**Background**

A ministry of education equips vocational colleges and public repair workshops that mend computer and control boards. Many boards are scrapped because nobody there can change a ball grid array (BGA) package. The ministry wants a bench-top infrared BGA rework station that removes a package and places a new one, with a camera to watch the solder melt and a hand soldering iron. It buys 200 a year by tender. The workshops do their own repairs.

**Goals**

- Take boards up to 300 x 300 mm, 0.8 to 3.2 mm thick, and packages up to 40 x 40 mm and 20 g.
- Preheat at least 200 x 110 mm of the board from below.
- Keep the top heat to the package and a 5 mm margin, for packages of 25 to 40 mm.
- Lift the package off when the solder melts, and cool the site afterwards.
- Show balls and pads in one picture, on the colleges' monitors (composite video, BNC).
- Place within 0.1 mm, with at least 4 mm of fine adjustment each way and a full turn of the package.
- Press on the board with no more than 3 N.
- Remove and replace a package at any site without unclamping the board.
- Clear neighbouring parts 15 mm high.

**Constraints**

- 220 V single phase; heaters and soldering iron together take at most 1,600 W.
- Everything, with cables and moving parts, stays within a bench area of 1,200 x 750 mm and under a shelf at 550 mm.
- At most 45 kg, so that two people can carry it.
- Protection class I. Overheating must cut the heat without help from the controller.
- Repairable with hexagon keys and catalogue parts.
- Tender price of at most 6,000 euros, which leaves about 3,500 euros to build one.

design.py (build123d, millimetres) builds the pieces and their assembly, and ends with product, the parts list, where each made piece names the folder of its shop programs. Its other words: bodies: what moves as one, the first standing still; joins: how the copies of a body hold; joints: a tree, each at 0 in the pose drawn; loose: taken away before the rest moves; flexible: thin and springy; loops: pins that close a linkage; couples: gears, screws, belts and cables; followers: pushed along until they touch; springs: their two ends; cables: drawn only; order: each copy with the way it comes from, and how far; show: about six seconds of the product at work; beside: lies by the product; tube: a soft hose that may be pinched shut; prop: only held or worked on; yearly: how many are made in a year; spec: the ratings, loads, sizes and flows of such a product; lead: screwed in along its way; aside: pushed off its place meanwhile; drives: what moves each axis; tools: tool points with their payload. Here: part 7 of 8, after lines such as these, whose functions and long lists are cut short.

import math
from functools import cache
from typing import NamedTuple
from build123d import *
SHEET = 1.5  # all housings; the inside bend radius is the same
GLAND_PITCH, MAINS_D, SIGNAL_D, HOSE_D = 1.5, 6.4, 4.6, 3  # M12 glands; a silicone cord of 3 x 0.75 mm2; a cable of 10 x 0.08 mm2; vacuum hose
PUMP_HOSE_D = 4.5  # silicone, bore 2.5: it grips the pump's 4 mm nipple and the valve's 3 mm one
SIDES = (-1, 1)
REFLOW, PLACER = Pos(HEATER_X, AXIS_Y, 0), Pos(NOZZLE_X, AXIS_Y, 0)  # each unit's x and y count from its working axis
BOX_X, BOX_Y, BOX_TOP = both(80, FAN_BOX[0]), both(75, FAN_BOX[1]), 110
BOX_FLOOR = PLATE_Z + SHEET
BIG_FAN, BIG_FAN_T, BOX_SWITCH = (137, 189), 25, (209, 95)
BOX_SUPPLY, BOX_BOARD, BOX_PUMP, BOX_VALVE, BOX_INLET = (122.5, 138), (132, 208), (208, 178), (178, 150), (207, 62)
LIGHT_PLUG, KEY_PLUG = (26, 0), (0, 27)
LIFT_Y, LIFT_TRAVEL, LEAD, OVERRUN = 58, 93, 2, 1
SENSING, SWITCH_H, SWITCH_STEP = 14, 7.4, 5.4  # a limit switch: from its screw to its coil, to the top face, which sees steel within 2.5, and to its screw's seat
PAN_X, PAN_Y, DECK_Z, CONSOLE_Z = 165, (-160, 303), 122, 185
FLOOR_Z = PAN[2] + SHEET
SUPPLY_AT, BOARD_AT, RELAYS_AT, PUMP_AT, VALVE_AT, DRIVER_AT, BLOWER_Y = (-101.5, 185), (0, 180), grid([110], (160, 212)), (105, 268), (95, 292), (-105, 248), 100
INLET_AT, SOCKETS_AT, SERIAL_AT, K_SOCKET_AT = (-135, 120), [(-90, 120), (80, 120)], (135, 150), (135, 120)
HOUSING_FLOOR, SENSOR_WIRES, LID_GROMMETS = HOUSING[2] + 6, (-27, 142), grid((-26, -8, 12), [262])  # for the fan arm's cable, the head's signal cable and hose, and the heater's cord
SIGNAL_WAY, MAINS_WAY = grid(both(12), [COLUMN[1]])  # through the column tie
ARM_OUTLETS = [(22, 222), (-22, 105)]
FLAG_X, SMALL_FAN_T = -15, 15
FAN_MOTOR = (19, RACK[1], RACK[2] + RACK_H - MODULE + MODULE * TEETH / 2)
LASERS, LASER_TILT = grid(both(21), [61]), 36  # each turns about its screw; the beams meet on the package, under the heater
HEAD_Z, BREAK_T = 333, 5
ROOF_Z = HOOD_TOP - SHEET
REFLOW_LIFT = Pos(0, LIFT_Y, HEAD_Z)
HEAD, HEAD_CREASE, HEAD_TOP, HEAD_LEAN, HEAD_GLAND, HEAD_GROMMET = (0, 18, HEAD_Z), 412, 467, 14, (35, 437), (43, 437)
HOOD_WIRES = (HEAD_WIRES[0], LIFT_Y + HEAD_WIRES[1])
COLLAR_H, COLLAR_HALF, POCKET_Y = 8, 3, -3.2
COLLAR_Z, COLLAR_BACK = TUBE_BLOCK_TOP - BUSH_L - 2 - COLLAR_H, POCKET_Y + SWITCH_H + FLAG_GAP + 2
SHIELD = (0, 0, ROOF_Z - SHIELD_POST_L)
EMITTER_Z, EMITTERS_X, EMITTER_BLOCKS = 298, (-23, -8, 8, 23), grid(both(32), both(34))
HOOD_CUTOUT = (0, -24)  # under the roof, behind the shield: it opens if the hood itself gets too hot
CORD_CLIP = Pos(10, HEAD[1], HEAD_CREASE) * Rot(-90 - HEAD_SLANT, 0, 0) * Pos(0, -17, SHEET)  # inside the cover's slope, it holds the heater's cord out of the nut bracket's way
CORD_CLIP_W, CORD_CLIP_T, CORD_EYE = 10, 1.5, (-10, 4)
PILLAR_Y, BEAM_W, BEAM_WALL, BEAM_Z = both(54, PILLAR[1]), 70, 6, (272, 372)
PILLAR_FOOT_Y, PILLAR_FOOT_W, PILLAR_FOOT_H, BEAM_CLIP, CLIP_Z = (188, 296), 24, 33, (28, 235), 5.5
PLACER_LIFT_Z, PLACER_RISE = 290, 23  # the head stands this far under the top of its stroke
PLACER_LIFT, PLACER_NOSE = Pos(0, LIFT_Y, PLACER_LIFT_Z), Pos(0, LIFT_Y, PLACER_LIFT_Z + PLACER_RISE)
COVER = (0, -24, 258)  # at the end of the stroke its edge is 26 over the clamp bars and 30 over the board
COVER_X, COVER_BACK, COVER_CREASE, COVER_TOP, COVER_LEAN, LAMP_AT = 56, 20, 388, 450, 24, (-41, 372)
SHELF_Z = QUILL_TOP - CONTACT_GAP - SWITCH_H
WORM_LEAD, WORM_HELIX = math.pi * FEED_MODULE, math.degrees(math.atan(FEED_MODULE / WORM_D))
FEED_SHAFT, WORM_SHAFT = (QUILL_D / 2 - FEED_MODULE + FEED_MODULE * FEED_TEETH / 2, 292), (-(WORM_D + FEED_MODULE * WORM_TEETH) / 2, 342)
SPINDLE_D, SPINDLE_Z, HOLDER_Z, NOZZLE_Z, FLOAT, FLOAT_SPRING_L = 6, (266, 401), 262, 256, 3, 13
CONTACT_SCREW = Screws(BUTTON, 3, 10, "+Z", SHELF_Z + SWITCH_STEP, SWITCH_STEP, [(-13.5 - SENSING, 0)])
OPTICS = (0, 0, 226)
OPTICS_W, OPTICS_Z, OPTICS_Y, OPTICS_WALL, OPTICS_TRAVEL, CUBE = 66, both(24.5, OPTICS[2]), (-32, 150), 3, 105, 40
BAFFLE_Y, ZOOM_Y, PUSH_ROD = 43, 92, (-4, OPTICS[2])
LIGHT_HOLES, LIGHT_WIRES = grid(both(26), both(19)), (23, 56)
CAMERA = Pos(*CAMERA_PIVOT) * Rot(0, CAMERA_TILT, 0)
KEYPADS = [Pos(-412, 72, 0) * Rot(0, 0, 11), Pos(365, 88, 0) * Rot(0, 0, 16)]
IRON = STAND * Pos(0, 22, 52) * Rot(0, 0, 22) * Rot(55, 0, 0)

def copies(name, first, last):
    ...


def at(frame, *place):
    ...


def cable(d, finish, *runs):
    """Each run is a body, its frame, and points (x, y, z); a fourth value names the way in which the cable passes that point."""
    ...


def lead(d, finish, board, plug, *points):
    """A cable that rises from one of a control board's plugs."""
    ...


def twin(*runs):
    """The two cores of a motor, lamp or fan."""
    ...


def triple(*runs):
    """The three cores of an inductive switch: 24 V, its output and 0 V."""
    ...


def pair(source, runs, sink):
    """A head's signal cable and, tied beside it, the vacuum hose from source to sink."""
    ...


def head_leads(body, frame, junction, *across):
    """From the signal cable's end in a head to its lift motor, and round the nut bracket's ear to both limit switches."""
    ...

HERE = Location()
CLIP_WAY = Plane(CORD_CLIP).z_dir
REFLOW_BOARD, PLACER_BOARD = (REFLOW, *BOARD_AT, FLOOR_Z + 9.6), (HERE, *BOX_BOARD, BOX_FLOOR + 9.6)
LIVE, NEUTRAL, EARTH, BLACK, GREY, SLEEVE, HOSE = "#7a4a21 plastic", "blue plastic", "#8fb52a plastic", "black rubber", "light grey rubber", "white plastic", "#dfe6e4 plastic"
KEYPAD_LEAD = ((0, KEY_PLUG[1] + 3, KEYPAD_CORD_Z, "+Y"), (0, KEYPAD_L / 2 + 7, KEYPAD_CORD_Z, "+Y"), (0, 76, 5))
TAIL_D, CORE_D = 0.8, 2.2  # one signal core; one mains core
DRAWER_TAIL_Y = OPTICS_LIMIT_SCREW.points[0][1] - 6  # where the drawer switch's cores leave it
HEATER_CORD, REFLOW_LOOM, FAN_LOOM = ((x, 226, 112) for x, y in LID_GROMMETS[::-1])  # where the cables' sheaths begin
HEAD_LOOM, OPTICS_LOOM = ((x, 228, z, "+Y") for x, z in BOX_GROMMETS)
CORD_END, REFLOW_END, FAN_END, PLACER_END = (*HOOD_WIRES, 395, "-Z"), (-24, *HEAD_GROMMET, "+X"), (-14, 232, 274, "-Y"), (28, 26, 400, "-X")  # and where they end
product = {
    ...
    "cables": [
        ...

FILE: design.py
        *[lead(2, BLACK, REFLOW_BOARD, plug, (x, 200, 96), REFLOW_LOOM) for plug, x in (("lift", -16), ("limits", -20))],
        *[lead(2, BLACK, REFLOW_BOARD, plug, (x, 208, 98), FAN_LOOM) for plug, x in (("arm", -27), ("fans", -20), ("lamps", -12), ("sensor", -6), ("limits", -31))],
        cable(3, BLACK, ("ground", REFLOW, (75, 268, 72.5, "-X"), (60, 278, 74), (66, 291, 70), (VALVE_AT[0] - 13, VALVE_AT[1], 66, "+X"))),
        cable(PUMP_HOSE_D, HOSE, ("ground", REFLOW, (127, 274, 94.5, "+Z"), (116, 283, 108), (VALVE_AT[0] + 10, VALVE_AT[1], 94, "-Z"), (VALVE_AT[0] + 10, VALVE_AT[1], FLOOR_Z + 21, "-Z"))),
        # Reflow head: the heater's cord goes its own way on the right, gripped by a gland at each end
        cable(MAINS_D, BLACK, ("ground", REFLOW, HEATER_CORD, (*LID_GROMMETS[2], 160, "+Z"), (*LID_GROMMETS[2], 195, "+Z"), (*MAINS_WAY, 270, "+Z"), (*MAINS_WAY, 322, "+Z"), (17, 246, 342), (*ARM_OUTLETS[0], 364, "+Z"), (*ARM_OUTLETS[0], 402, "+Z"), (30, 212, 426), (46, 192, 416), (70, 150, 402), (78, 95, 417)),
              ("reflow head", REFLOW, (76, 52, 432), (56, *HEAD_GLAND, "-X"), (35, *HEAD_GLAND, "-X")),
              ("reflow head", REFLOW * CORD_CLIP, (CORD_CLIP_W / 2, *CORD_EYE, "-X"), (-CORD_CLIP_W / 2, *CORD_EYE, "-X")), ("reflow head", REFLOW, (*HOOD_WIRES, 408, "-Z"), CORD_END)),
        cable(CORE_D, SLEEVE, ("reflow head", REFLOW, CORD_END, (-22, 29.7, 380, "-Z"), (-22, 29.7, 325, "-Z"), (-22, 20, 318), (-19, -12, 319), (HOOD_CUTOUT[0] - 8, HOOD_CUTOUT[1], 318, "+X"))),
        cable(CORE_D, SLEEVE, ("reflow head", REFLOW, (HOOD_CUTOUT[0] + 8, HOOD_CUTOUT[1], 318, "+X"), (16, -34, 318), (16, -44, 308), (16, -38, EMITTER_Z, "+Y"))),
        cable(CORE_D, SLEEVE, ("reflow head", REFLOW, CORD_END, (-20.9, 31.7, 380, "-Z"), (-20.9, 31.7, 325, "-Z"), (-19, 39, 317), (-16, 43, 306), (-16, 38, EMITTER_Z, "-Y"))),
        cable(CORE_D, EARTH, ("reflow head", REFLOW, CORD_END, (-25, 31, 386), (-30, 31, 382), (-37.5, 30, 383, "-X"))),
        cable(CORE_D, EARTH, ("reflow head", REFLOW, (-37.5, 30, 383, "+X"), (-28, 31, 376), (-23.1, 31.7, 362, "-Z"), (-23.1, 31.7, 325, "-Z"), (-26, 22, 318), (-31, 10, ROOF_Z - 1, "+Z"))),
        cable(CORE_D, EARTH, ("reflow head", REFLOW, (-31, 10, ROOF_Z - 1, "-Z"), (-24, 13, 316), (-6, 16, 319), (5, 16, SHIELD[2] + 1, "-Z"))),
        # Reflow head: signal cable and hose, on the left; the hose's loop in the cover follows the tube's stroke
        *pair([("ground", REFLOW, (VALVE_AT[0] + 2, VALVE_AT[1], FLOOR_Z + 21, "+Z"), (94, 280, 102), (72, 246, 108), (44, 230, 112, "-X"), (6, 236, 116))],
              [("ground", REFLOW, REFLOW_LOOM, (*LID_GROMMETS[1], 160, "+Z"), (*LID_GROMMETS[1], 195, "+Z"), (*SIGNAL_WAY, 270, "+Z"), (*SIGNAL_WAY, 322, "+Z"), (-18, 244, 340, "-Y"), (-22, 130, 340, "-Y"), (*ARM_OUTLETS[1], 364, "+Z"), (*ARM_OUTLETS[1], 382, "+Z"), (-36, 108, 418), (-54, 86, 436)),
               ("reflow head", REFLOW, (-57, 58, 437), (-44, *HEAD_GROMMET, "+X"), (-35, *HEAD_GROMMET, "+X"), REFLOW_END)],
              [("reflow head", REFLOW, (-24, 45, 446), (-16, 43, 457), (-6, 40, 458), (0, 37, 446), (0, 34, 428), (0, 22.8, 402, "-Z")), ("tube", REFLOW, (0, 18, COLLAR_Z + COLLAR_H / 2, "-Y"), (0, COLLAR_BACK + 6, COLLAR_Z + COLLAR_H / 2, "-Y"))]),
        *head_leads("reflow head", REFLOW * REFLOW_LIFT, (REFLOW_END[0], REFLOW_END[1] - LIFT_Y, REFLOW_END[2] - HEAD_Z, "+X"), (-10, -22, 98), (4, -34, 84), (26, -33, 74)),
        *triple(("reflow head", REFLOW, REFLOW_END, (-10, 36, 431), (6, 23.5, 415), (12, 23, 392, "-Z"), (12, 23, 360, "-Z"), (10, 17, 352.2, "-Y"), (9.5, 4.5, 352.2, "-Y"), (7.6, -0.5, 357, "+Z"), (7.6, -0.5, COLLAR_Z - 23.5, "+Z"))),
        # Fan arm
        cable(6, BLACK, ("ground", REFLOW, FAN_LOOM, (*LID_GROMMETS[0], 160, "+Z"), (*LID_GROMMETS[0], 240, "+Z"), FAN_END)),
        *twin(("ground", REFLOW, FAN_END, (-18, 202, 272), (-20, FAN_MOTOR[1], FAN_MOTOR[2] + 12.2, "-Z"))),
        *triple(("ground", REFLOW, FAN_END, (-24, 218, 252), (-26, 204, 225), (-24, 184, 221, "-Y"), (-19, 179, 221, "+X"), (FLAG_X, 190, 221.7, "+Y"))),
        *triple(("ground", REFLOW, FAN_END, (-27, 218, 252), (-29, 204, 225), (-27, 176, 221, "-Y"), (-17, 150, 221, "-Y"), (FLAG_X, 104, 221.7, "-Y"))),
        cable(2, BLACK, ("ground", REFLOW, FAN_END, (-31, 216, 250), (-33, 200, 226), (-33, 180, 222, "-Y"), (-30, 154, 224.5, "-Y"), (*SENSOR_WIRES, 219, "-Z"), (*SENSOR_WIRES, 211, "-Z"), (-14, 135, 203), (0, 116.2, 204.2, "-Y"))),
        cable(2.2, BLACK, ("ground", REFLOW, FAN_END, (-10, 150, 276)), ("fan arm", REFLOW, (-6, 72, 256))),
        *twin(("fan arm", REFLOW, (-6, 72, 256), (0, 44, 241), (0, 32, 240, "-Y"))),
        *[cable(1, colour, ("fan arm", REFLOW, (-6, 72, 256), (x * 0.8, 66, 248), (x * 1.1, y, 239.5, "-Z"))) for (x, y), colour in zip(LASERS, ("red plastic", "black plastic"))],
        cable(1, "red plastic", ("fan arm", REFLOW, (LASERS[0][0] + 2, LASERS[0][1], 239.5, "+Z"), (0, 63, 245), (LASERS[1][0] - 2, LASERS[1][1], 239.5, "-Z"))),
        # Placement unit: mains
        cable(2, LIVE, ("ground", HERE, (214, 230, 62, "-Y"), (224, 208, 82), (222, 150, 94), (214, 120, 95, "-Y"))),
        cable(2, LIVE, ("ground", HERE, (204, 120, 95, "+Y"), (202, 130, 84), (176, 124, 74), (162, 122, 50.5, "-Z"))),
        cable(2, NEUTRAL, ("ground", HERE, (200, 230, 62, "-Y"), (188, 200, 66), (172, 140, 70), (162, 130, 50.5, "-Z"))),
        cable(2, NEUTRAL, ("ground", HERE, (162, 130, 50.5, "+Z"), (176, 121, 68), (200, 126, 78), (210, 132, 88), (209, 120, 95, "-Y"))),
        cable(2, EARTH, ("ground", HERE, (207, 230, 70, "-Y"), (225, 206, 62, "-Y"), (225, 150, 56, "-Y"), (199, 116, 38.5, "-Z"))),
        cable(2, EARTH, ("ground", HERE, (199, 116, 38.5, "+Z"), (170, 114, 76, "-X"), (96, 116, 84, "-X"), (74.5, 118, 90, "-X"))),
        cable(2, EARTH, ("ground", HERE, (199, 116, 38.5, "+Z"), (188, 122, 60), (170, 134, 64), (162, 138, 50.5, "-Z"))),
        # Placement unit: low voltage and vacuum
        lead(3, BLACK, PLACER_BOARD, "supply", (104, 184, 74), (152, 160, 76), (162, 150, 50.5, "-Z")),
        lead(3, BLACK, PLACER_BOARD, "pump", (140, 177, 68), (172, 172, 68), (190, 146, 64), (200, 138, 55), (208, 148, 54.5, "+Y")),
        lead(3, BLACK, PLACER_BOARD, "fans", (128, 183, 68), (*BIG_FAN, BOX_TOP - SHEET - BIG_FAN_T, "+Z")),
        lead(3, GREY, PLACER_BOARD, "keypad", (150, 222, 72), (172, 228, 68), (177, 243, 66, "+Y")),
        lead(3, BLACK, PLACER_BOARD, "camera", (160, 205, 66), (155, 243, 66, "+Y")),
        lead(3, BLACK, PLACER_BOARD, "video", (166, 220, 64), (155, 243, 66, "+Y")),
        lead(3, BLACK, PLACER_BOARD, "video", (150, 208, 76), (98, 222, 72), (89, 243, 66, "+Y")),
        *[lead(2, BLACK, PLACER_BOARD, plug, (x, 212, 65), HEAD_LOOM) for plug, x in (("lift", 106), ("pump", 113), ("limits", 102))],
        *[lead(2, BLACK, PLACER_BOARD, plug, (x, 208, 66), OPTICS_LOOM) for plug, x in (("limits", 124), ("lamps", 140), ("camera", 144), ("video", 154))],
        cable(3, BLACK, ("ground", HERE, (208, 148, 54.5, "-Y"), (200, 130, 56), (184, 124, 52), (BOX_VALVE[0], BOX_VALVE[1] - 13, 47, "+Y"))),
        cable(PUMP_HOSE_D, HOSE, ("ground", HERE, (202, 200, 76.5, "+Z"), (203, 186, 88), (200, 170, 80), (186, 162, 74), (BOX_VALVE[0], BOX_VALVE[1] + 10, BOX_FLOOR + 21, "-Z"))),
        # The hose ends on the half of the swivel that doesn't turn
        *pair([("ground", HERE, (BOX_VALVE[0], BOX_VALVE[1] + 2, BOX_FLOOR + 21, "+Z"), (168, 168, 77), (128, 206, 76), (114, 228, 67, "+Y"))],
              [("ground", HERE, HEAD_LOOM, (111, 246, 66, "+Y"), (111, 270, 66, "+Y"), (104, 335, 46), (102, 440, 42), (118, 494, 48), (170, 502, 88)),
               ("ground", PLACER, (40, 292, 126), (66, 288, 158), (74, 288, 192), (52, 286, 243), (32, 284, 295), (14, 283, 360), (4, 256, 383), (18, BEAM_CLIP[1], BEAM_Z[1] + CLIP_Z, "+X"), (38, BEAM_CLIP[1], BEAM_Z[1] + CLIP_Z, "+X"), (58, 232, 385), (76, 218, 372), (84, 195, 347), (84, 165, 324), (73, 130, 310), (63, 100, 318)),
               ("placer head", PLACER, (63, 66, 346), (63, 44, 380), (54, 31, 396), (40, 27, 400, "-X"), PLACER_END)],
              [("placer head", PLACER, (22, 20, 410), (9, 8, 430)), ("quill", PLACER, (0, 0, SPINDLE_Z[1] + 15, "-Z"))]),
        *head_leads("placer head", PLACER * PLACER_LIFT, (PLACER_END[0], PLACER_END[1] - LIFT_Y, PLACER_END[2] - PLACER_LIFT_Z, "-X"), (21, -32, 100), (26, -31, 84)),
        *twin(("placer head", PLACER, PLACER_END, (-20, 14, 396), (-40, -2, 378), (LAMP_AT[0], COVER[1] + 9, LAMP_AT[1], "-Y"))),
        *triple(("placer head", PLACER, PLACER_END, (-20, 22, 390), (-38, 24, 364), (-44, 32, 330), (-44, 26, 309), (-44, 14, 308)), ("quill", PLACER, (-42, 5, SHELF_Z + 2), (CONTACT_SCREW.points[0][0] - 6, 0, SHELF_Z + SWITCH_STEP / 2, "+X"))),
        cable(5, BLACK, ("ground", HERE, OPTICS_LOOM, (133, 270, 66, "+Y"), (113, 335, 46), (111, 440, 43), (123, 498, 56), (172, 506, 100)),
              ("ground", PLACER, (39, 298, 137), (58, 297, 156), (66, 296, 187), (46, 295, 236), (22, 290, 256), (6, 264, 250))),
        cable(4, BLACK, ("ground", PLACER, (6, 264, 250), (0, 225, 214)), ("optics", PLACER, (0, 165, OPTICS[2], "-Y"))),
        cable(2.2, BLACK, ("optics", PLACER, (0, 165, OPTICS[2], "-Y"), (0, ZOOM_Y + 40, OPTICS[2], "-Y"))),
        *triple(("ground", PLACER, (6, 264, 250), (-20, 236, 262), (-26, 208, 268, "-Y"), (-26, DRAWER_TAIL_Y - 4, 269, "-Y"), (-20, DRAWER_TAIL_Y - 10, 269, "+X"), (FLAG_X, DRAWER_TAIL_Y, 269.3, "+Y"))),
        *[core for way, side, z in zip(("-Z", "+Z"), SIDES, OPTICS_Z)
          for core in twin(("optics", PLACER, (0, 165, OPTICS[2], "-Y"), (23, 132, OPTICS[2], "-Y"), (23, 74, OPTICS[2] + side * 5), (*LIGHT_WIRES, z - side * 3, way), (24, 48, z + side * 3), (33, 28, z + side * 3.1), (36, 8, z + side * 3.1), (LIGHT_PLUG[0] + 2, 0, z + side * 3.1, "-X")))],
        # Process camera, keypads and iron
        cable(3.5, BLACK, ("camera", CAMERA, (-10, 0, 34, "-X"), (-22, 0, 20, "-Z"), (-22, 0, 4, "-Z")),
              ("ground", HERE, (-399, 142, 196), (-388, 145, 174), (-382, 146, 130), (-379, 156, 56), (-345, 210, 3), (-150, 420, 2), (-20, 500, 3), (40, 512, 24), (80, 480, 42), (84, 380, 40), (130, 320, 46), (155, BOX_Y[1] + 28, 66, "-Y"))),
        cable(3.5, BLACK, ("ground", KEYPADS[0], *KEYPAD_LEAD), ("ground", HERE, (-443, 180, 2), (-446, 206, 2), (-462, 246, 2), (-420, 400, 2), (-320, 540, 4), (-240, 572, 70)), ("ground", REFLOW, (SOCKETS_AT[0][0], PAN_Y[1] + 28, SOCKETS_AT[0][1], "-Y"))),
        cable(3.5, GREY, ("ground", KEYPADS[1], *KEYPAD_LEAD), ("ground", HERE, (348, 180, 2), (372, 239, 2), (400, 290, 2), (372, 420, 2), (312, 500, 8), (298, 498, 42), (286, 468, 58), (268, 380, 42), (215, 320, 46), (177, BOX_Y[1] + 28, 66, "-Y"))),
        cable(4, BLACK, ("iron", IRON, (0, 0, 112, "+Z")), ("ground", HERE, (570, 195, 128), (590, 215, 120), (582, 265, 94), (552, 340, 48), (505, 436, 3), (414, 444, 2), (298, 476, 2), (240, 520, 2), (60, 570, 4), (-40, 570, 70)), ("ground", REFLOW, (SOCKETS_AT[1][0], PAN_Y[1] + 28, SOCKETS_AT[1][1], "-Y"))),
    ],
    "beside": ["Keypad case-1", "Keypad case-2", "Iron stand-1", "Sponge-1", "Stop box-1", "Stop button-1"],
    "order": [
        {"put": ["Baseplate-1"]},
        {"put": [*copies("Foot", 1, 6)], "from": [0, 0, -1], "travel": 39},
        {"put": ["Short rail-1", "Short carriage-1"], "from": [0, 0, 1], "travel": 12},
        {"put": ["Short rail-2", "Short carriage-2"], "from": [0, 0, 1], "travel": 12},
        {"put": [*copies("Cap screw M3x8", 1, 4)], "from": [0, 0, 1], "travel": 17},
        {"put": ["Table bar-1"], "from": [0, 0, 1], "travel": 30},
        {"put": ["Glide pad-1", "Glide pad-2"], "from": [0, 0, 1], "travel": 8},
        {"put": [*copies("Countersunk screw M4x16", 1, 3)], "from": [0, 0, -1], "travel": 21},
        {"put": ["Knob block-1", "Knob block-2"], "from": [0, -1, 0], "travel": 17},
        {"put": [*copies("Cap screw M4x20", 1, 4)], "from": [0, -1, 0], "travel": 25},
        {"put": ["Bell crank-1"], "from": [0, 0, 1], "travel": 13},
        {"put": ["Crank screw-1"], "from": [0, 0, 1], "travel": 24},
        {"put": ["Fine screw-1"], "from": [0, -1, 0], "travel": 88},
        {"put": ["Stop circlip-1"], "from": [0, 0, 1], "travel": 20},
        {"put": ["Fine screw-2"], "from": [0, -1, 0], "travel": 88},
        {"put": ["Stop circlip-2"], "from": [0, 0, 1], "travel": 20},
        {"group": "lower table", "steps": [
            {"put": ["Lower table-1"]},
            {"put": ["Spring block-3"], "from": [0, 0, 1], "travel": 14},
            {"put": ["Countersunk screw M3x12-1", "Countersunk screw M3x12-2"], "from": [0, 0, -1], "travel": 17},
            {"put": ["Dowel pin-2"], "from": [1, 0, 0], "travel": 33},
            {"put": ["Spring block-2"], "from": [0, 0, -1], "travel": 14},
            {"put": ["Countersunk screw M3x12-3", "Countersunk screw M3x12-4"], "from": [0, 0, 1], "travel": 17},
        ]},
        {"put": ["@lower table"], "from": [0, 0, 1], "travel": 19},
        {"put": [*copies("Cap screw M3x5", 1, 8)], "from": [0, 0, 1], "travel": 13},
        {"group": "table spring", "steps": [
            {"put": ["Spring block-1"]},
            {"put": ["Dowel pin-1"], "from": [0, 1, 0], "travel": 33},
            {"put": ["Table spring-1"], "from": [0, -1, 0], "travel": 35},
        ]},
        {"put": ["@table spring"], "from": [0, 1, 0], "travel": 70},
        {"put": ["Cap screw M3x18-1", "Cap screw M3x18-2"], "from": [0, 0, -1], "travel": 23},
        {"put": ["Table rail-1", "Table carriage-1", "Table carriage-2"], "from": [0, 0, 1], "travel": 12},
        {"put": [*copies("Cap screw M3x6", 1, 4)], "from": [0, 0, 1], "travel": 15},
        {"put": ["Table spring-2"], "from": [-1, 0, 0], "travel": 35},
        {"group": "upper table", "steps": [
            {"put": ["Upper table-1"]},
            {"put": ["Rail bracket-1", "Rail bracket-2"], "from": [0, 0, 1], "travel": 63},
            {"put": [*copies("Countersunk screw M4x12", 1, 4)], "from": [0, 0, -1], "travel": 17},
            {"put": ["Spring block-4"], "from": [0, 0, -1], "travel": 14},
            {"put": ["Countersunk screw M3x12-5", "Countersunk screw M3x12-6"], "from": [0, 0, 1], "travel": 17},
        ]},
        {"put": ["@upper table"], "path": [[-6, 0, 0], [0, 0, 68]]},
        {"put": [*copies("Cap screw M3x5", 9, 16)], "from": [0, 0, 1], "travel": 13},
        {"put": ["Crank pin-1"], "from": [0, 0, 1], "travel": 33},
        {"put": ["Rail clip-1", "Rail clip-2"], "from": [0, -1, 0], "travel": 7},
        {"put": ["Button screw M3x5-1", "Button screw M3x5-2"], "from": [0, -1, 0], "travel": 10},
        {"put": ["Front rail-1"], "from": [0, 0, 1], "travel": 23},
        {"put": [*copies("Countersunk screw M3x10", 1, 4)], "from": [0, 0, 1], "travel": 15},
        {"put": ["Button screw M4x6-1", "Button screw M4x6-2"], "from": [0, 0, -1], "travel": 11},
        {"put": ["Nut M4-1", "Nut M4-2"], "from": [0, 0, 1], "travel": 9},
        {"put": ["Frame rail-1", "Frame carriage-1", "Frame carriage-2"], "from": [0, 0, 1], "travel": 12},
        {"put": [*copies("Cap screw M3x6", 5, 15)], "from": [0, 0, 1], "travel": 15},
        {"put": ["Cap screw M3x3-1", "Cap screw M3x3-2"], "from": [0, 0, 1], "travel": 8},
        {"put": ["Frame bar-1"], "from": [0, 0, 1], "travel": 15},
        {"put": [*copies("Cap screw M3x8", 5, 12)], "from": [0, 0, 1], "travel": 18},
        {"put": ["Lock knob-1", "Lock knob-2"], "from": [0, 1, 0], "travel": 30},
        {"put": ["Left slider-1"], "from": [-1, 0, 0], "travel": 140},
        {"put": ["Right slider-1"], "from": [1, 0, 0], "travel": 140},
        {"put": ["Set screw M3x8-1"], "from": [0, 0, 1], "travel": 13},
        {"put": ["Set screw M3x8-2"], "from": [0, 0, 1], "travel": 13},
        {"put": ["Slider knob-1"], "from": [0, 0, 1], "travel": 31},
        {"put": ["Slider knob-2"], "from": [0, 0, 1], "travel": 31},
        {"group": "chassis", "steps": [
            {"put": ["Fan box chassis-1"]},
            {"put": ["Clinch nut M3-1", "Clinch nut M3-2"], "from": [1, 0, 0], "travel": 8},
            {"put": ["Clinch nut M3-3", "Clinch nut M3-4"], "from": [-1, 0, 0], "travel": 8},
        ]},
        {"put": ["@chassis"], "from": [0, 0, 1], "travel": 77},
        {"put": [*copies("Board standoff", 1, 4)], "from": [0, 0, 1], "travel": 19},
        {"put": ["Control board-1"], "from": [0, 0, 1], "travel": 7},
        {"put": [*copies("Button screw M3x6", 1, 4)], "from": [0, 0, 1], "travel": 11},
        {"put": ["Power supply-1", "Supply terminals-1"], "from": [0, 0, 1], "travel": 33},
        {"put": ["Washer-1", "Washer-2"], "from": [0, 0, -1], "travel": 20},
        {"put": ["Button screw M3x4-1", "Button screw M3x4-2"], "from": [0, 0, -1], "travel": 20},
        {"put": ["Vacuum pump-1"], "from": [0, 0, 1], "travel": 44},
        {"put": ["Button screw M3x10-1", "Button screw M3x10-2"], "from": [0, 0, 1], "travel": 15},
        {"put": ["Vent valve-1"], "from": [0, 0, 1], "travel": 26},
        {"put": ["Button screw M3x8-1", "Button screw M3x8-2"], "from": [0, 0, 1], "travel": 13},
        {"put": ["Mains inlet-1"], "from": [0, 1, 0], "travel": 32},
        {"put": ["Grommet-1", "Grommet-2"], "from": [0, 1, 0], "travel": 10},
        {"put": ["Round socket-1", "Round socket-2"], "from": [0, 1, 0], "travel": 23},
        {"put": ["Video socket-1"], "from": [0, 1, 0], "travel": 30},
        {"put": [*copies("Socket nut", 1, 3)], "path": [[0, -14, 0], [0, 0, 70]]},
        {"put": ["Round plug-1", "Round plug-2"], "from": [0, 1, 0], "travel": 32},
        {"put": ["Earth tag-1"], "from": [0, 0, 1], "travel": 6},
        {"put": ["Button screw M3x8-3"], "from": [0, 0, 1], "travel": 13},
        {"group": "fan box cover", "steps": [
            {"put": ["Fan box cover-1"]},
            {"put": ["Earth stud-1"], "from": [-1, 0, 0], "travel": 11},
            {"put": ["Earth tag-2"], "from": [1, 0, 0], "travel": 6},
            {"put": ["Nut M3-1"], "from": [1, 0, 0], "travel": 8},
            {"put": ["Board fan frame-1", "Board fan rotor-1"], "from": [0, 0, -1], "travel": 30},
            {"put": ["Fan guard-1"], "from": [0, 0, 1], "travel": 8},
            {"put": [*copies("Button screw M4x35", 1, 4)], "from": [0, 0, 1], "travel": 40},
            {"put": [*copies("Nut M4", 3, 6)], "from": [0, 0, -1], "travel": 12},
            {"put": ["Placer switch-1"], "from": [0, -1, 0], "travel": 26},
        ]},
        {"put": ["@fan box cover"], "from": [0, 0, 1], "travel": 81},
        {"put": ["Button screw M3x5-3", "Button screw M3x5-4"], "from": [-1, 0, 0], "travel": 10},
        {"put": ["Button screw M3x5-5", "Button screw M3x5-6"], "from": [1, 0, 0], "travel": 10},
        {"group": "placement unit", "steps": [
            {"put": ["Placer beam-1"]},
            {"put": ["Slide rail-1", "Slide carriage-1"], "from": [0, 0, -1], "travel": 12},
            {"put": [*copies("Cap screw M3x6", 16, 18)], "from": [0, 0, -1], "travel": 15},
            {"put": ["Cap screw M3x4-1", "Cap screw M3x4-2"], "from": [0, 0, -1], "travel": 9},
            {"put": ["Limit switch-1"], "from": [0, 0, -1], "travel": 13},
            {"put": ["Button screw M3x10-3"], "from": [0, 0, -1], "travel": 17},
            {"group": "left pillar", "steps": [
                {"put": ["Pillar plate-1"]},
                {"put": ["Pillar foot-1"], "from": [-1, 0, 0], "travel": 30},
                {"put": ["Cap screw M6x20-1", "Cap screw M6x20-2"], "from": [1, 0, 0], "travel": 25},
            ]},
            {"put": ["@left pillar"], "from": [-1, 0, 0], "travel": 36},
            {"put": [*copies("Cap screw M5x12", 1, 4)], "from": [-1, 0, 0], "travel": 17},
            {"group": "right pillar", "steps": [
                {"put": ["Pillar plate-2"]},
                {"put": ["Pillar foot-2"], "from": [1, 0, 0], "travel": 29},
                {"put": ["Cap screw M6x20-3", "Cap screw M6x20-4"], "from": [-1, 0, 0], "travel": 25},
            ]},
            {"put": ["@right pillar"], "from": [1, 0, 0], "travel": 35},
            {"put": [*copies("Cap screw M5x12", 5, 8)], "from": [1, 0, 0], "travel": 17},
            {"put": ["Pillar front-1"], "from": [0, -1, 0], "travel": 10},
            {"put": [*copies("Button screw M3x6", 5, 10)], "from": [0, -1, 0], "travel": 11},
            {"put": ["Pillar back-1"], "from": [0, 1, 0], "travel": 7},
            {"put": [*copies("Button screw M3x6", 11, 14)], "from": [0, 1, 0], "travel": 11},
            {"put": ["Cable clamp-1"], "from": [0, 0, 1], "travel": 15},
            {"put": ["Button screw M4x6-3"], "from": [0, 0, 1], "travel": 11},
            {"group": "placement head", "steps": [
                {"put": ["Lift plate-1"]},
                {"put": ["Lift rail-1", "Lift carriage-1"], "from": [0, 1, 0], "travel": 13},
                {"put": [*copies("Cap screw M3x8", 13, 16)], "from": [0, 1, 0], "travel": 18, "aside": {"Lift carriage-1": [0, 0, -PLACER_RISE]}},
                {"put": ["Limit switch-2", "Limit switch-3"], "from": [0, -1, 0], "travel": 13},
                {"put": ["Button screw M3x10-4", "Button screw M3x10-5"], "from": [0, -1, 0], "travel": 17},
                {"group": "placer screw", "steps": [
                    {"put": ["Lead screw-1", "Lead nut-1"]},
                    {"put": ["Nut bracket-1"], "from": [0, 0, -1], "travel": 35},
                    {"put": ["Drive wheel-1"], "from": [0, 0, -1], "travel": 15},
                    {"put": ["Set screw M3x4-1"], "from": [0.2079, -0.9781, 0], "travel": 9},
                    {"put": ["Bearing inner ring-1", "Bearing outer ring-1"], "from": [0, 0, -1], "travel": 9},
                    {"put": ["Bearing inner ring-2", "Bearing outer ring-2"], "from": [0, 0, 1], "travel": 9},
                    {"put": ["Lift top-1"], "from": [0, 0, 1], "travel": 11},
                    {"put": ["Lift foot-1"], "from": [0, 0, -1], "travel": 11},
                ]},
                {"put": ["@placer screw"], "from": [0, -1, 0], "travel": 51},
                {"put": ["Countersunk screw M3x12-7", "Countersunk screw M3x12-8"], "from": [0, 1, 0], "travel": 17},
                {"put": ["Countersunk screw M3x12-9", "Countersunk screw M3x12-10"], "from": [0, 1, 0], "travel": 17},
                {"group": "placer motor", "steps": [
                    {"put": ["Motor plate-1"]},
                    {"put": ["Lift motor-1", "Lift motor shaft-1"], "from": [0, 0, 1], "travel": 60},
                    {"put": ["Countersunk screw M3x6-1", "Countersunk screw M3x6-2"], "from": [0, 0, -1], "travel": 11},
                    {"put": ["Drive wheel-2"], "from": [0, 0, -1], "travel": 15},
                    {"put": ["Set screw M3x4-2"], "from": [0.3161, -0.9487, 0], "travel": 10},
                ]},
                {"put": ["@placer motor"], "from": [0, 0, 1], "travel": 20},
                {"put": ["Countersunk screw M3x12-11", "Countersunk screw M3x12-12"], "from": [0, 1, 0], "travel": 17},
                {"put": ["Beam nose-1"], "from": [0, 1, 0], "travel": 15},
                {"put": [*copies("Cap screw M3x10", 1, 4)], "from": [0, 1, 0], "travel": 22},
                {"put": ["Cap screw M3x20-1", "Cap screw M3x20-2"], "from": [0, 1, 0], "travel": 25},
                {"group": "spindle head", "steps": [
                    {"put": ["Main deck-1"]},
                    {"put": ["Left cheek-1"], "from": [-1, 0, 0], "travel": 10},
                    {"put": ["Lower deck-1"], "from": [1, 0, 0], "travel": 104},
                    {"group": "quill", "steps": [
                        {"put": ["Quill-1"]},
                        {"put": ["Quill lug-1"], "from": [0, 0, 1], "travel": 12},
                        {"put": ["Limit switch-4"], "from": [0, 0, 1], "travel": 13},
                        {"put": ["Button screw M3x10-6"], "from": [0, 0, 1], "travel": 17},
                    ]},
                    {"put": ["@quill"], "from": [0, 0, 1], "travel": 180},
                    {"put": ["Quill circlip-1"], "from": [-1, 0, 0], "travel": 23},

                    {"group": "spindle", "steps": [
                        {"put": ["Spindle-1"]},
                        {"put": ["Nozzle holder-1"], "from": [0, 0, -1], "travel": 14},
                        {"put": ["Float spring-1"], "from": [0, 0, 1], "travel": 140},
                    ]},
                    {"put": ["@spindle"], "from": [0, 0, -1], "travel": 145},
                    {"put": ["Spindle collar-1"], "from": [0, 0, 1], "travel": 80},
                    {"put": ["Set screw M3x4-3"], "from": [0, 1, 0], "travel": 20},
                    {"group": "worm wheel", "steps": [
                        {"put": ["Wheel deck-1"]},
                        {"put": ["Worm wheel-1"], "from": [0, 0, -1], "travel": 34},
                        {"put": ["Wheel ring-1"], "from": [0, 0, 1], "travel": 14},
                        {"put": ["Wheel circlip-1"], "from": [-1, 0, 0], "travel": 26},
                    ]},
                    {"put": ["@worm wheel"], "from": [0, 0, 1], "travel": 115},
                    {"put": ["Spline nut-1"], "from": [0, 0, 1], "travel": 60},
                    {"put": ["Set screw M3x4-4"], "from": [0, 1, 0], "travel": 9},
                    {"put": [*copies("Countersunk screw M3x12", 13, 18)], "from": [-1, 0, 0], "travel": 17},
                    {"put": ["Vacuum swivel-1"], "from": [0, 0, 1], "travel": 24},
                    {"put": ["Nozzle-1"], "from": [0, 0, -1], "travel": 15},
                    {"group": "feed shaft", "steps": [
                        {"put": ["Knob shaft-1"]},
                        {"put": ["Feed pinion-1"], "from": [1, 0, 0], "travel": 80},
                        {"put": ["Cross pin-1"], "from": [0, 1, 0], "travel": 15},
                        {"put": ["Friction ring-1"], "from": [-1, 0, 0], "travel": 7},
                    ]},
                    {"put": ["@feed shaft"], "from": [1, 0, 0], "travel": 20},
                    {"group": "worm shaft", "steps": [
                        {"put": ["Knob shaft-2"]},
                        {"put": ["Worm-1"], "from": [1, 0, 0], "travel": 90},
                        {"put": ["Cross pin-2"], "from": [0, 1, 0], "travel": 15},
                        {"put": ["Friction ring-2"], "from": [-1, 0, 0], "travel": 7},
                    ]},
                    {"put": ["@worm shaft"], "from": [1, 0, 0], "travel": 20, "lead": WORM_LEAD, "at": at(PLACER, 0, *WORM_SHAFT)},
                    {"put": ["Right cheek-1"], "from": [1, 0, 0], "travel": 30},
                    {"put": [*copies("Countersunk screw M3x12", 19, 24)], "from": [1, 0, 0], "travel": 17},
                ]},
                {"put": ["@spindle head"], "from": [0, -1, 0], "travel": 83},
                {"put": ["Cap screw M3x12-1", "Cap screw M3x12-2"], "from": [0, 0, 1], "travel": 160},
                {"group": "placer cover", "steps": [
                    {"put": ["Placer cover-1"]},
                    {"put": ["Vacuum lamp-1"], "from": [0, -1, 0], "travel": 18},
                ]},
                {"put": ["@placer cover"], "from": [0, -1, 0], "travel": 53},
                {"put": [*copies("Button screw M3x6", 15, 18)], "from": [-1, 0, 0], "travel": 11},
                {"put": [*copies("Button screw M3x6", 19, 22)], "from": [1, 0, 0], "travel": 11},
                {"put": ["Spindle knob-1"], "from": [1, 0, 0], "travel": 24},
                {"put": ["Set screw M3x4-5"], "from": [0, -1, 0], "travel": 9},
                {"put": ["Spindle knob-2"], "from": [1, 0, 0], "travel": 24},
                {"put": ["Set screw M3x4-6"], "from": [0, 1, 0], "travel": 9},
            ]},
            {"put": ["@placement head"], "from": [0, -1, 0], "travel": 40},
            {"put": ["Countersunk screw M4x12-5", "Countersunk screw M4x12-6"], "from": [0, 0, -1], "travel": 17},
            {"put": ["Countersunk screw M4x12-7", "Countersunk screw M4x12-8"], "from": [0, 0, 1], "travel": 17},
            {"group": "hanger", "steps": [
                {"put": ["Drawer hanger-1"]},
                {"put": ["Plunger body-1", "Plunger ball-1"], "from": [0, 0, 1], "travel": 19},
            ]},
            {"put": ["@hanger"], "from": [0, 0, -1], "travel": 28},
            {"put": [*copies("Cap screw M3x10", 5, 8)], "from": [0, 0, -1], "travel": 19},
            {"group": "drawer", "steps": [
                {"put": ["Optics tube-1"]},
                {"put": ["Housing grommet-1", "Housing grommet-2"], "from": [0, 0, -1], "travel": 11},
                {"put": ["Baffle-1"], "from": [0, -1, 0], "travel": 80},
                {"put": [*copies("Button screw M3x8", 4, 6)], "from": [1, 0, 0], "travel": 13},
                {"put": ["Zoom camera-1"], "from": [0, 1, 0], "travel": 110},
                {"put": ["Countersunk screw M3x6-3", "Countersunk screw M3x6-4"], "from": [0, 0, -1], "travel": 11},
                {"group": "prism", "steps": [
                    {"put": ["Prism cradle-1"]},
                    {"put": [*copies("Trim screw", 1, 3)], "from": [0, -1, 0], "travel": 10},
                    {"group": "mirror", "steps": [
                        {"put": ["Mirror plate-1"]},
                        {"put": ["Return mirror-1"], "from": [0, 1, 0], "travel": 7},
                    ]},
                    {"put": ["@mirror"], "from": [0, 1, 0], "travel": 55},
                    {"put": ["Mirror screw-1"], "from": [0, -1, 0], "travel": 13},
                    {"put": ["Splitter cube-1"], "from": [0, 1, 0], "travel": 45},
                    {"put": [*copies("Cube screw", 1, 3)], "from": [1, 0, 0], "travel": 13},
                ]},
                {"put": ["@prism"], "from": [0, -1, 0], "travel": 55},
                {"put": ["Optics cap-1"], "from": [0, -1, 0], "travel": 25},
                {"put": ["Button screw M3x8-7", "Button screw M3x8-8"], "from": [-1, 0, 0], "travel": 13},
                {"put": ["Button screw M3x8-9", "Button screw M3x8-10"], "from": [1, 0, 0], "travel": 13},
                {"put": ["Push rod-1"], "from": [1, 0, 0], "travel": 48},
                {"put": ["Light board-1"], "from": [0, 0, -1], "travel": 7},
                {"put": [*copies("Washer", 3, 6)], "from": [0, 0, -1], "travel": 6},
                {"put": [*copies("Button screw M3x5", 7, 10)], "from": [0, 0, -1], "travel": 10},
                {"put": ["Light board-2"], "from": [0, 0, 1], "travel": 7},
                {"put": [*copies("Washer", 7, 10)], "from": [0, 0, 1], "travel": 6},
                {"put": [*copies("Button screw M3x5", 11, 14)], "from": [0, 0, 1], "travel": 10},
            ]},
            {"put": ["@drawer"], "from": [0, 0, -1], "travel": 59},
            {"put": [*copies("Cap screw M3x10", 9, 12)], "from": [0, 0, -1], "travel": 15},
        ]},
        {"put": ["@placement unit"], "from": [0, 0, 1], "travel": 420},
        {"put": [*copies("Cap screw M6x35", 1, 4)], "from": [0, 0, 1], "travel": 48},
        {"group": "reflow unit", "steps": [
            {"put": ["Base pan-1"]},
            {"put": [*copies("Clinch nut M3", 5, 20)], "from": [0, 0, -1], "travel": 8},
            {"put": [*copies("Clinch nut M4", 1, 4)], "from": [0, 0, -1], "travel": 8},
            {"put": [*copies("Base foot", 1, 4)], "from": [0, 0, -1], "travel": 23},
            {"put": ["Nut M6-1", "Nut M6-2"], "from": [0, 0, 1], "travel": 135},
            {"put": ["Nut M6-3"], "path": [[0, 0, 12], [30, 0, 0], [0, 0, 125]]},
            {"put": ["Nut M6-4"], "path": [[0, 0, 12], [-30, 0, 0], [0, 0, 125]]},
            {"put": ["Earth stud-2"], "from": [0, 0, -1], "travel": 11},
            {"put": ["Earth tag-3"], "from": [0, 0, 1], "travel": 6},
            {"put": ["Nut M3-2"], "from": [0, 0, 1], "travel": 8},
            {"put": ["Power supply-2", "Supply terminals-2"], "from": [0, 0, 1], "travel": 33},
            {"put": ["Iron driver-1", "Driver terminals-1"], "from": [0, 0, 1], "travel": 39},
            {"put": [*copies("Washer", 11, 14)], "from": [0, 0, -1], "travel": 6},
            {"put": [*copies("Button screw M3x4", 3, 6)], "from": [0, 0, -1], "travel": 9},
            {"put": [*copies("Board pillar", 1, 4)], "from": [0, 0, 1], "travel": 13},
            {"put": [*copies("Tray standoff", 1, 4)], "from": [0, 0, 1], "travel": 40},
            {"put": [*copies("Button screw M3x5", 15, 22)], "from": [0, 0, -1], "travel": 10},
            {"put": ["Control board-2"], "from": [0, 0, 1], "travel": 7},
            {"put": [*copies("Button screw M3x5", 23, 26)], "from": [0, 0, 1], "travel": 10},
            {"put": ["Heater relay-1", "Heater relay-2"], "from": [0, 0, 1], "travel": 28},
            {"put": [*copies("Button screw M4x8", 1, 4)], "from": [0, 0, 1], "travel": 13},
            {"put": ["Vacuum pump-2"], "from": [0, 0, 1], "travel": 44},
            {"put": ["Button screw M3x6-23", "Button screw M3x6-24"], "from": [0, 0, 1], "travel": 11},
            {"put": ["Vent valve-2"], "from": [0, 0, 1], "travel": 26},
            {"put": ["Button screw M3x5-27", "Button screw M3x5-28"], "from": [0, 0, 1], "travel": 10},
            {"put": ["Blower housing-1", "Blower rotor-1"], "from": [0, 0, 1], "travel": 51},
            {"put": ["Button screw M3x5-29", "Button screw M3x5-30"], "from": [0, 0, 1], "travel": 10},
            {"group": "preheater", "steps": [
                {"put": ["Heater tray-1"]},
                {"put": ["Clinch nut M3-21", "Clinch nut M3-22"], "from": [0, 0, 1], "travel": 8},
                {"put": ["Earth stud-8"], "from": [0, 0, 1], "travel": 11},
                {"put": ["Earth tag-9"], "from": [0, 0, -1], "travel": 6},
                {"put": ["Nut M3-11"], "from": [0, 0, -1], "travel": 8},
                {"put": ["Ceramic plate-1"], "from": [0, 0, 1], "travel": 34},
                {"put": ["Ceramic clip-1"], "from": [1, 0, 0], "travel": 54},
                {"put": ["Ceramic plate-2"], "from": [0, 0, 1], "travel": 34},
                {"put": ["Ceramic clip-2"], "from": [1, 0, 0], "travel": 54},
                {"put": ["Thermal switch-1"], "from": [0, 0, -1], "travel": 16},
                {"put": ["Button screw M3x4-7", "Button screw M3x4-8"], "from": [0, 0, -1], "travel": 9},
            ]},
            {"put": ["@preheater"], "from": [0, 0, 1], "travel": 42},
            {"put": [*copies("Button screw M3x6", 25, 28)], "from": [0, 0, 1], "travel": 11},
            {"put": ["Reflow switch-1"], "from": [0, -1, 0], "travel": 26},
            {"put": ["Mains inlet-2"], "from": [0, 1, 0], "travel": 32},
            {"put": ["Serial socket-1"], "from": [0, 1, 0], "travel": 22},
            {"put": ["Thermocouple socket-1"], "from": [0, 1, 0], "travel": 23},
            {"put": ["Round socket-3", "Round socket-4"], "from": [0, 1, 0], "travel": 23},
            {"put": ["Socket nut-4", "Socket nut-5"], "from": [0, -1, 0], "travel": 8},
            {"put": ["Round plug-3", "Round plug-4"], "from": [0, 1, 0], "travel": 32},
            {"group": "column", "steps": [
                {"put": ["Column tie-1"]},
                {"group": "housing", "steps": [
                    {"put": ["Fan housing-1"]},
                    {"put": ["Loom grommet-1", "Loom grommet-2"], "from": [0, 0, 1], "travel": 11},
                ]},
                {"put": ["@housing"], "from": [0, 0, -1], "travel": 84},
                {"put": [*copies("Cap screw M4x12", 1, 4)], "from": [0, 0, -1], "travel": 17},
                {"group": "arm", "steps": [
                    {"put": ["Reflow arm-1"]},
                    {"put": ["Arm grommet-1"], "from": [0, 0, -1], "travel": 13},
                    {"put": ["Cable gland-1"], "from": [0, 0, -1], "travel": 26},
                ]},
                {"put": ["@arm"], "from": [0, 0, 1], "travel": 67},
                {"put": ["Column plate-1", "Column plate-2"], "from": [0, 1, 0], "travel": 65},
                {"put": ["Cap screw M5x16-1", "Cap screw M5x16-2"], "from": [-1, 0, 0], "travel": 21},
                {"put": ["Cap screw M5x16-3", "Cap screw M5x16-4"], "from": [1, 0, 0], "travel": 21},
                {"put": [*copies("Cap screw M5x12", 9, 12)], "from": [-1, 0, 0], "travel": 17},
                {"put": [*copies("Cap screw M5x12", 13, 16)], "from": [1, 0, 0], "travel": 17},
                {"put": ["Column cleat-1", "Column cleat-2"], "from": [0, 1, 0], "travel": 29},
                {"put": ["Cap screw M5x20-1"], "from": [-1, 0, 0], "travel": 25},
                {"put": ["Cap screw M5x20-2"], "from": [1, 0, 0], "travel": 25},
                {"put": ["Column foot-1"], "from": [0, 0, -1], "travel": 46},
                {"put": [*copies("Cap screw M5x16", 5, 8)], "from": [-1, 0, 0], "travel": 21},
                {"put": [*copies("Cap screw M5x16", 9, 12)], "from": [1, 0, 0], "travel": 21},
                {"put": ["Column cover-1"], "from": [0, 1, 0], "travel": 7},
                {"put": [*copies("Button screw M3x6", 29, 32)], "from": [0, 1, 0], "travel": 11},
                {"put": ["Arm grommet-2", "Arm grommet-3"], "from": [0, 0, 1], "travel": 13},
                {"group": "fan drive", "steps": [
                    {"put": ["Housing floor-1"]},
                    {"put": ["Floor grommet-1"], "from": [0, 0, 1], "travel": 14},
                    {"put": ["Slide rail-2", "Slide carriage-2"], "from": [0, 0, 1], "travel": 12},
                    {"put": [*copies("Cap screw M3x8", 17, 19)], "from": [0, 0, 1], "travel": 17},
                    {"put": ["Cap screw M3x5-17", "Cap screw M3x5-18"], "from": [0, 0, 1], "travel": 10},
                    {"put": ["Limit switch-5", "Limit switch-6"], "from": [0, 0, 1], "travel": 13},
                    {"put": ["Button screw M3x10-7", "Button screw M3x10-8"], "from": [0, 0, 1], "travel": 17},
                    {"put": ["Rack rest-1"], "from": [0, 0, 1], "travel": 17},
                    {"put": ["Countersunk screw M3x10-5"], "from": [0, 0, -1], "travel": 15},
                    {"group": "fan tray", "steps": [
                        {"put": ["Fan tray-1"]},
                        {"put": ["Top fan frame-1", "Top fan rotor-1"], "from": [0, 0, 1], "travel": 20},
                        {"group": "catch plate", "steps": [
                            {"put": ["Catch plate-1"]},
                            {"put": [*copies("Clinch nut M3", 23, 26)], "from": [0, 0, 1], "travel": 8},
                        ]},
                        {"put": ["@catch plate"], "from": [0, 0, 1], "travel": 20},
                        {"put": [*copies("Button screw M3x20", 1, 4)], "from": [0, 0, -1], "travel": 25},
                        {"put": ["Fan rack-1"], "from": [0, 0, 1], "travel": 13},
                        {"put": ["Button screw M3x6-33", "Button screw M3x6-34"], "from": [0, 0, -1], "travel": 11},
                        {"put": ["Tray spine-1"], "from": [0, 0, 1], "travel": 10},
                        {"put": ["Button screw M3x6-35", "Button screw M3x6-36"], "from": [0, 0, -1], "travel": 11},
                        {"put": ["Laser-1", "Laser-2"], "from": [0, 0, 1], "travel": 23},
                        {"put": ["Button screw M3x6-37", "Button screw M3x6-38"], "from": [0, 0, -1], "travel": 11},
                    ]},
                    {"put": ["@fan tray"], "from": [0, 0, 1], "travel": 36},
                    {"put": [*copies("Cap screw M3x6", 19, 22)], "from": [0, 0, 1], "travel": 14},
                    {"group": "arm motor", "steps": [
                        {"put": ["Fan motor bracket-1"]},
                        {"put": ["Arm motor-1", "Arm motor shaft-1"], "from": [-1, 0, 0], "travel": 60},
                        {"put": ["Countersunk screw M3x6-5", "Countersunk screw M3x6-6"], "from": [1, 0, 0], "travel": 11},
                        {"put": ["Drive wheel-3"], "from": [1, 0, 0], "travel": 15},
                        {"put": ["Set screw M3x4-7"], "from": [0, 1, 0], "travel": 9},
                    ]},
                    {"put": ["@arm motor"], "from": [0, 0, 1], "travel": 48},
                    {"put": ["Countersunk screw M3x12-25", "Countersunk screw M3x12-26"], "from": [0, 0, -1], "travel": 17},
                    {"group": "sensor", "steps": [
                        {"put": ["Sensor bracket-1"]},
                        {"put": ["Infrared sensor-1"], "from": [-1, 0, 0], "travel": 25},
                        {"put": ["Button screw M3x6-39", "Button screw M3x6-40"], "from": [1, 0, 0], "travel": 11},
                    ]},
                    {"put": ["@sensor"], "from": [0, 0, -1], "travel": 30},
                    {"put": ["Button screw M3x6-41", "Button screw M3x6-42"], "from": [0, 0, -1], "travel": 11},
                ]},
                {"put": ["@fan drive"], "from": [0, 0, -1], "travel": 79},
                {"put": ["Countersunk screw M3x10-6", "Countersunk screw M3x10-7"], "from": [-1, 0, 0], "travel": 15},
                {"put": ["Countersunk screw M3x10-8", "Countersunk screw M3x10-9"], "from": [1, 0, 0], "travel": 15},
            ]},
            {"put": ["@column"], "from": [0, 0, 1], "travel": 324},
            {"put": [*copies("Cap screw M6x12", 1, 4)], "from": [0, 0, -1], "travel": 17},
            {"group": "deck", "steps": [
                {"put": ["Base deck-1"]},
                {"put": [*copies("Clinch nut M3", 27, 35)], "from": [0, 0, -1], "travel": 8},
                {"put": ["Earth stud-3"], "from": [0, 0, 1], "travel": 11},
                {"put": ["Earth tag-4"], "from": [0, 0, -1], "travel": 6},
                {"put": ["Nut M3-3"], "from": [0, 0, -1], "travel": 8},
                {"put": ["Heater grid-1"], "from": [0, 0, 1], "travel": 6},
                {"put": ["Grid frame-1"], "from": [0, 0, 1], "travel": 7},
                {"put": [*copies("Button screw M3x6", 43, 48)], "from": [0, 0, 1], "travel": 11},
                {"put": ["Display panel-1"], "from": [0, 0, 1], "travel": 66},
                {"put": [*copies("Button screw M3x5", 31, 33)], "from": [0, 0, 1], "travel": 10},
                {"put": ["Display bezel-1", "Display screen-1"], "from": [0, -0.9272, 0.3746], "travel": 22},
                {"put": ["Iron readout-1"], "from": [0, -0.9272, 0.3746], "travel": 19},
            ]},
            {"put": ["@deck"], "path": [[0, 0, 4], [0, -480, 0]]},
            {"put": [*copies("Button screw M3x5", 34, 39)], "from": [0, 0, 1], "travel": 10},
            {"group": "lid", "steps": [
                {"put": ["Console lid-1"]},
                {"put": [*copies("Grommet", 3, 5)], "from": [0, 0, 1], "travel": 10},
                {"put": ["Earth stud-4"], "from": [0, 0, 1], "travel": 11},
                {"put": ["Earth tag-5"], "from": [0, 0, -1], "travel": 6},
                {"put": ["Nut M3-4"], "from": [0, 0, -1], "travel": 8},
            ]},
            {"put": ["@lid"], "path": [[0, -4, 0], [0, 0, 6], [0, -80, 0]]},
            {"put": [*copies("Button screw M3x5", 40, 43)], "from": [0, 0, 1], "travel": 10},
            {"put": ["Button screw M4x8-5", "Button screw M4x8-6"], "from": [0, 0, 1], "travel": 13},
            {"group": "reflow head", "steps": [
                {"put": ["Lift plate-2"]},
                {"put": ["Lift rail-2", "Lift carriage-2"], "from": [0, 1, 0], "travel": 13},
                {"put": [*copies("Cap screw M3x8", 20, 23)], "from": [0, 1, 0], "travel": 18},
                {"put": ["Limit switch-7", "Limit switch-8"], "from": [0, -1, 0], "travel": 13},
                {"put": ["Button screw M3x10-9", "Button screw M3x10-10"], "from": [0, -1, 0], "travel": 17},
                {"group": "reflow screw", "steps": [
                    {"put": ["Lead screw-2", "Lead nut-2"]},
                    {"put": ["Nut bracket-2"], "from": [0, 0, -1], "travel": 35},
                    {"put": ["Drive wheel-4"], "from": [0, 0, -1], "travel": 15},
                    {"put": ["Set screw M3x4-8"], "from": [0.2079, -0.9781, 0], "travel": 9},
                    {"put": ["Bearing inner ring-3", "Bearing outer ring-3"], "from": [0, 0, -1], "travel": 9},
                    {"put": ["Bearing inner ring-4", "Bearing outer ring-4"], "from": [0, 0, 1], "travel": 9},
                    {"put": ["Lift top-2"], "from": [0, 0, 1], "travel": 11},
                    {"put": ["Lift foot-2"], "from": [0, 0, -1], "travel": 11},
                ]},
                {"put": ["@reflow screw"], "from": [0, -1, 0], "travel": 51},
                {"put": ["Countersunk screw M3x12-27", "Countersunk screw M3x12-28"], "from": [0, 1, 0], "travel": 17},
                {"put": ["Countersunk screw M3x12-29", "Countersunk screw M3x12-30"], "from": [0, 1, 0], "travel": 17},
                {"group": "reflow motor", "steps": [
                    {"put": ["Motor plate-2"]},
                    {"put": ["Lift motor-2", "Lift motor shaft-2"], "from": [0, 0, 1], "travel": 60},
                    {"put": ["Countersunk screw M3x6-7", "Countersunk screw M3x6-8"], "from": [0, 0, -1], "travel": 11},
                    {"put": ["Drive wheel-5"], "from": [0, 0, -1], "travel": 15},
                    {"put": ["Set screw M3x4-9"], "from": [0.3161, -0.9487, 0], "travel": 10},
                ]},
                {"put": ["@reflow motor"], "from": [0, 0, 1], "travel": 20},
                {"put": ["Countersunk screw M3x12-31", "Countersunk screw M3x12-32"], "from": [0, 1, 0], "travel": 17},
                {"put": ["Arm nose-1"], "from": [0, 1, 0], "travel": 15},
                {"put": [*copies("Cap screw M3x10", 13, 16)], "from": [0, 1, 0], "travel": 22},
                {"put": ["Cap screw M3x20-3", "Cap screw M3x20-4"], "from": [0, 1, 0], "travel": 25},
                {"put": ["Foot grommet-1"], "from": [0, 0, 1], "travel": 10},
                {"group": "hood", "steps": [
                    {"put": ["Hood-1"]},
                    {"put": ["Earth stud-5"], "from": [0, 0, 1], "travel": 11},
                    {"put": ["Earth tag-6"], "from": [0, 0, -1], "travel": 6},
                    {"put": ["Nut M3-5"], "from": [0, 0, -1], "travel": 8},
                    {"put": ["Flush stud-1", "Flush stud-2"], "from": [0, 0, 1], "travel": 11},
                    {"put": ["Hood cutout-1"], "from": [0, 0, -1], "travel": 16},
                    {"put": ["Nut M3-6", "Nut M3-7"], "from": [0, 0, -1], "travel": 8},
                    {"put": ["Hood grommet-1"], "from": [0, 0, 1], "travel": 10},
                    {"put": ["Heat break-1"], "from": [0, 0, 1], "travel": 10},
                    {"group": "removal tube", "steps": [
                        {"put": ["Tube block-1"]},
                        {"put": ["Tube bush-1"], "from": [0, 0, 1], "travel": 11},
                        {"put": ["Limit switch-9"], "from": [0, 1, 0], "travel": 25},
                        {"put": ["Button screw M3x10-11"], "from": [0, 1, 0], "travel": 30},
                        {"put": ["Tube collar-1"], "from": [0, 1, 0], "travel": 25},
                        {"put": ["Removal tube-1"], "from": [0, 0, 1], "travel": 135},
                        {"put": ["Hose nipple-1"], "from": [0, 1, 0], "travel": 15},
                        {"put": ["Tube spring-1"], "from": [0, 0, -1], "travel": 120},
                        {"put": ["Tube bush-2"], "from": [0, 0, -1], "travel": 70},
                        {"put": ["Tube cap-1"], "from": [0, 0, 1], "travel": 18},
                    ]},
                    {"put": ["@removal tube"], "from": [0, 0, 1], "travel": 186},
                    {"put": ["Button screw M3x12-1", "Button screw M3x12-2"], "from": [0, 0, -1], "travel": 17},
                    {"group": "emitter", "steps": [
                        {"put": ["Reflector-1"]},
                        {"put": ["End block-1"], "from": [0, 0, -1], "travel": 21},
                        {"put": [*copies("Quartz tube", 1, 4)], "from": [0, 1, 0], "travel": 73},
                        {"put": ["End block-2"], "from": [0, 1, 0], "travel": 13},
                        {"put": [*copies("Cap screw M3x30", 1, 4)], "from": [0, 0, -1], "travel": 35},
                        {"put": [*copies("Shield spacer", 1, 4)], "from": [0, 0, 1], "travel": 17},
                        {"group": "shield", "steps": [
                            {"put": ["Heat shield-1"]},
                            {"put": ["Earth stud-6"], "from": [0, 0, -1], "travel": 11},
                            {"put": ["Earth tag-7"], "from": [0, 0, 1], "travel": 6},
                            {"put": ["Nut M3-8"], "from": [0, 0, 1], "travel": 8},
                        ]},
                        {"put": ["@shield"], "from": [0, 0, 1], "travel": 14},
                        {"put": [*copies("Reflector standoff", 1, 4)], "from": [0, 0, 1], "travel": 20},
                    ]},
                    {"put": ["@emitter"], "from": [0, 0, -1], "travel": 70},
                    {"group": "shutter", "steps": [
                        {"put": ["Shutter plate-1"]},
                        {"put": [*copies("Shutter standoff", 1, 3)], "from": [0, 0, 1], "travel": 55},
                        {"put": [*copies("Countersunk screw M3x10", 10, 12)], "from": [0, 0, -1], "travel": 15},
                        {"put": ["Lever pivot-1"], "from": [0, 0, -1], "travel": 10},
                        {"put": ["Blade lever-1"], "from": [0, 0, -1], "travel": 7},
                        {"put": ["Lever pin-1", "Lever pin-2"], "from": [0, 0, -1], "travel": 8},
                        {"group": "x blade", "steps": [
                            {"put": ["Front blade-1"]},
                            {"put": ["Clinch nut M3-36"], "from": [0, 1, 0], "travel": 8},
                        ]},
                        {"put": ["@x blade"], "from": [0, 0, -1], "travel": 30},
                        {"put": ["Plain blade-1"], "from": [0, 0, -1], "travel": 7},
                        {"put": [*copies("Blade screw", 1, 4)], "from": [0, 0, -1], "travel": 11},
                        {"put": ["Lever pivot-2"], "from": [0, 0, 1], "travel": 10},
                        {"put": ["Blade lever-2"], "from": [0, 0, 1], "travel": 7},
                        {"put": ["Lever pin-3", "Lever pin-4"], "from": [0, 0, 1], "travel": 8},
                        {"group": "y blade", "steps": [
                            {"put": ["Side blade-1"]},
                            {"put": ["Clinch nut M3-37"], "from": [-1, 0, 0], "travel": 8},
                        ]},
                        {"put": ["@y blade"], "from": [0, 0, 1], "travel": 60},
                        {"put": ["Plain blade-2"], "from": [0, 0, 1], "travel": 7},
                        {"put": [*copies("Blade screw", 5, 8)], "from": [0, 0, 1], "travel": 11},
                    ]},
                    {"put": ["@shutter"], "from": [0, 0, -1], "travel": 70},
                    {"put": [*copies("Button screw M3x6", 49, 53)], "from": [0, 0, 1], "travel": 11},
                    {"put": ["Aperture knob-1"], "from": [0, -1, 0], "travel": 27},
                    {"put": ["Aperture knob-2"], "from": [1, 0, 0], "travel": 27},
                    {"put": ["Suction cup-1"], "from": [0, 0, -1], "travel": 14},
                ]},
                {"put": ["@hood"], "from": [0, 0, -1], "travel": 130},
                {"put": ["Cap screw M3x18-3", "Cap screw M3x18-4"], "from": [0, 0, 1], "travel": 23},
                {"group": "head cover", "steps": [
                    {"put": ["Head cover-1"]},
                    {"put": ["Clip stud-1"], "from": list(-CLIP_WAY), "travel": 11},
                    {"put": ["Cable gland-2"], "from": [1, 0, 0], "travel": 26},
                    {"put": ["Gland nut-1"], "from": [-1, 0, 0], "travel": 8},
                    {"put": ["Grommet-6"], "from": [-1, 0, 0], "travel": 10},
                    {"put": ["Earth stud-7"], "from": [-1, 0, 0], "travel": 11},
                    {"put": ["Earth tag-8"], "from": [1, 0, 0], "travel": 6},
                    {"put": ["Nut M3-9"], "from": [1, 0, 0], "travel": 8},
                    {"put": ["Cord clip-1"], "from": list(CLIP_WAY), "travel": 8},
                    {"put": ["Nut M3-10"], "from": list(CLIP_WAY), "travel": 8},
                ]},
                {"put": ["@head cover"], "from": [0, 0, 1], "travel": 140},
                {"put": [*copies("Button screw M3x5", 44, 46)], "from": [-1, 0, 0], "travel": 10},
                {"put": [*copies("Button screw M3x5", 47, 49)], "from": [1, 0, 0], "travel": 10},
            ]},
            {"put": ["@reflow head"], "from": [0, -1, 0], "travel": 40},
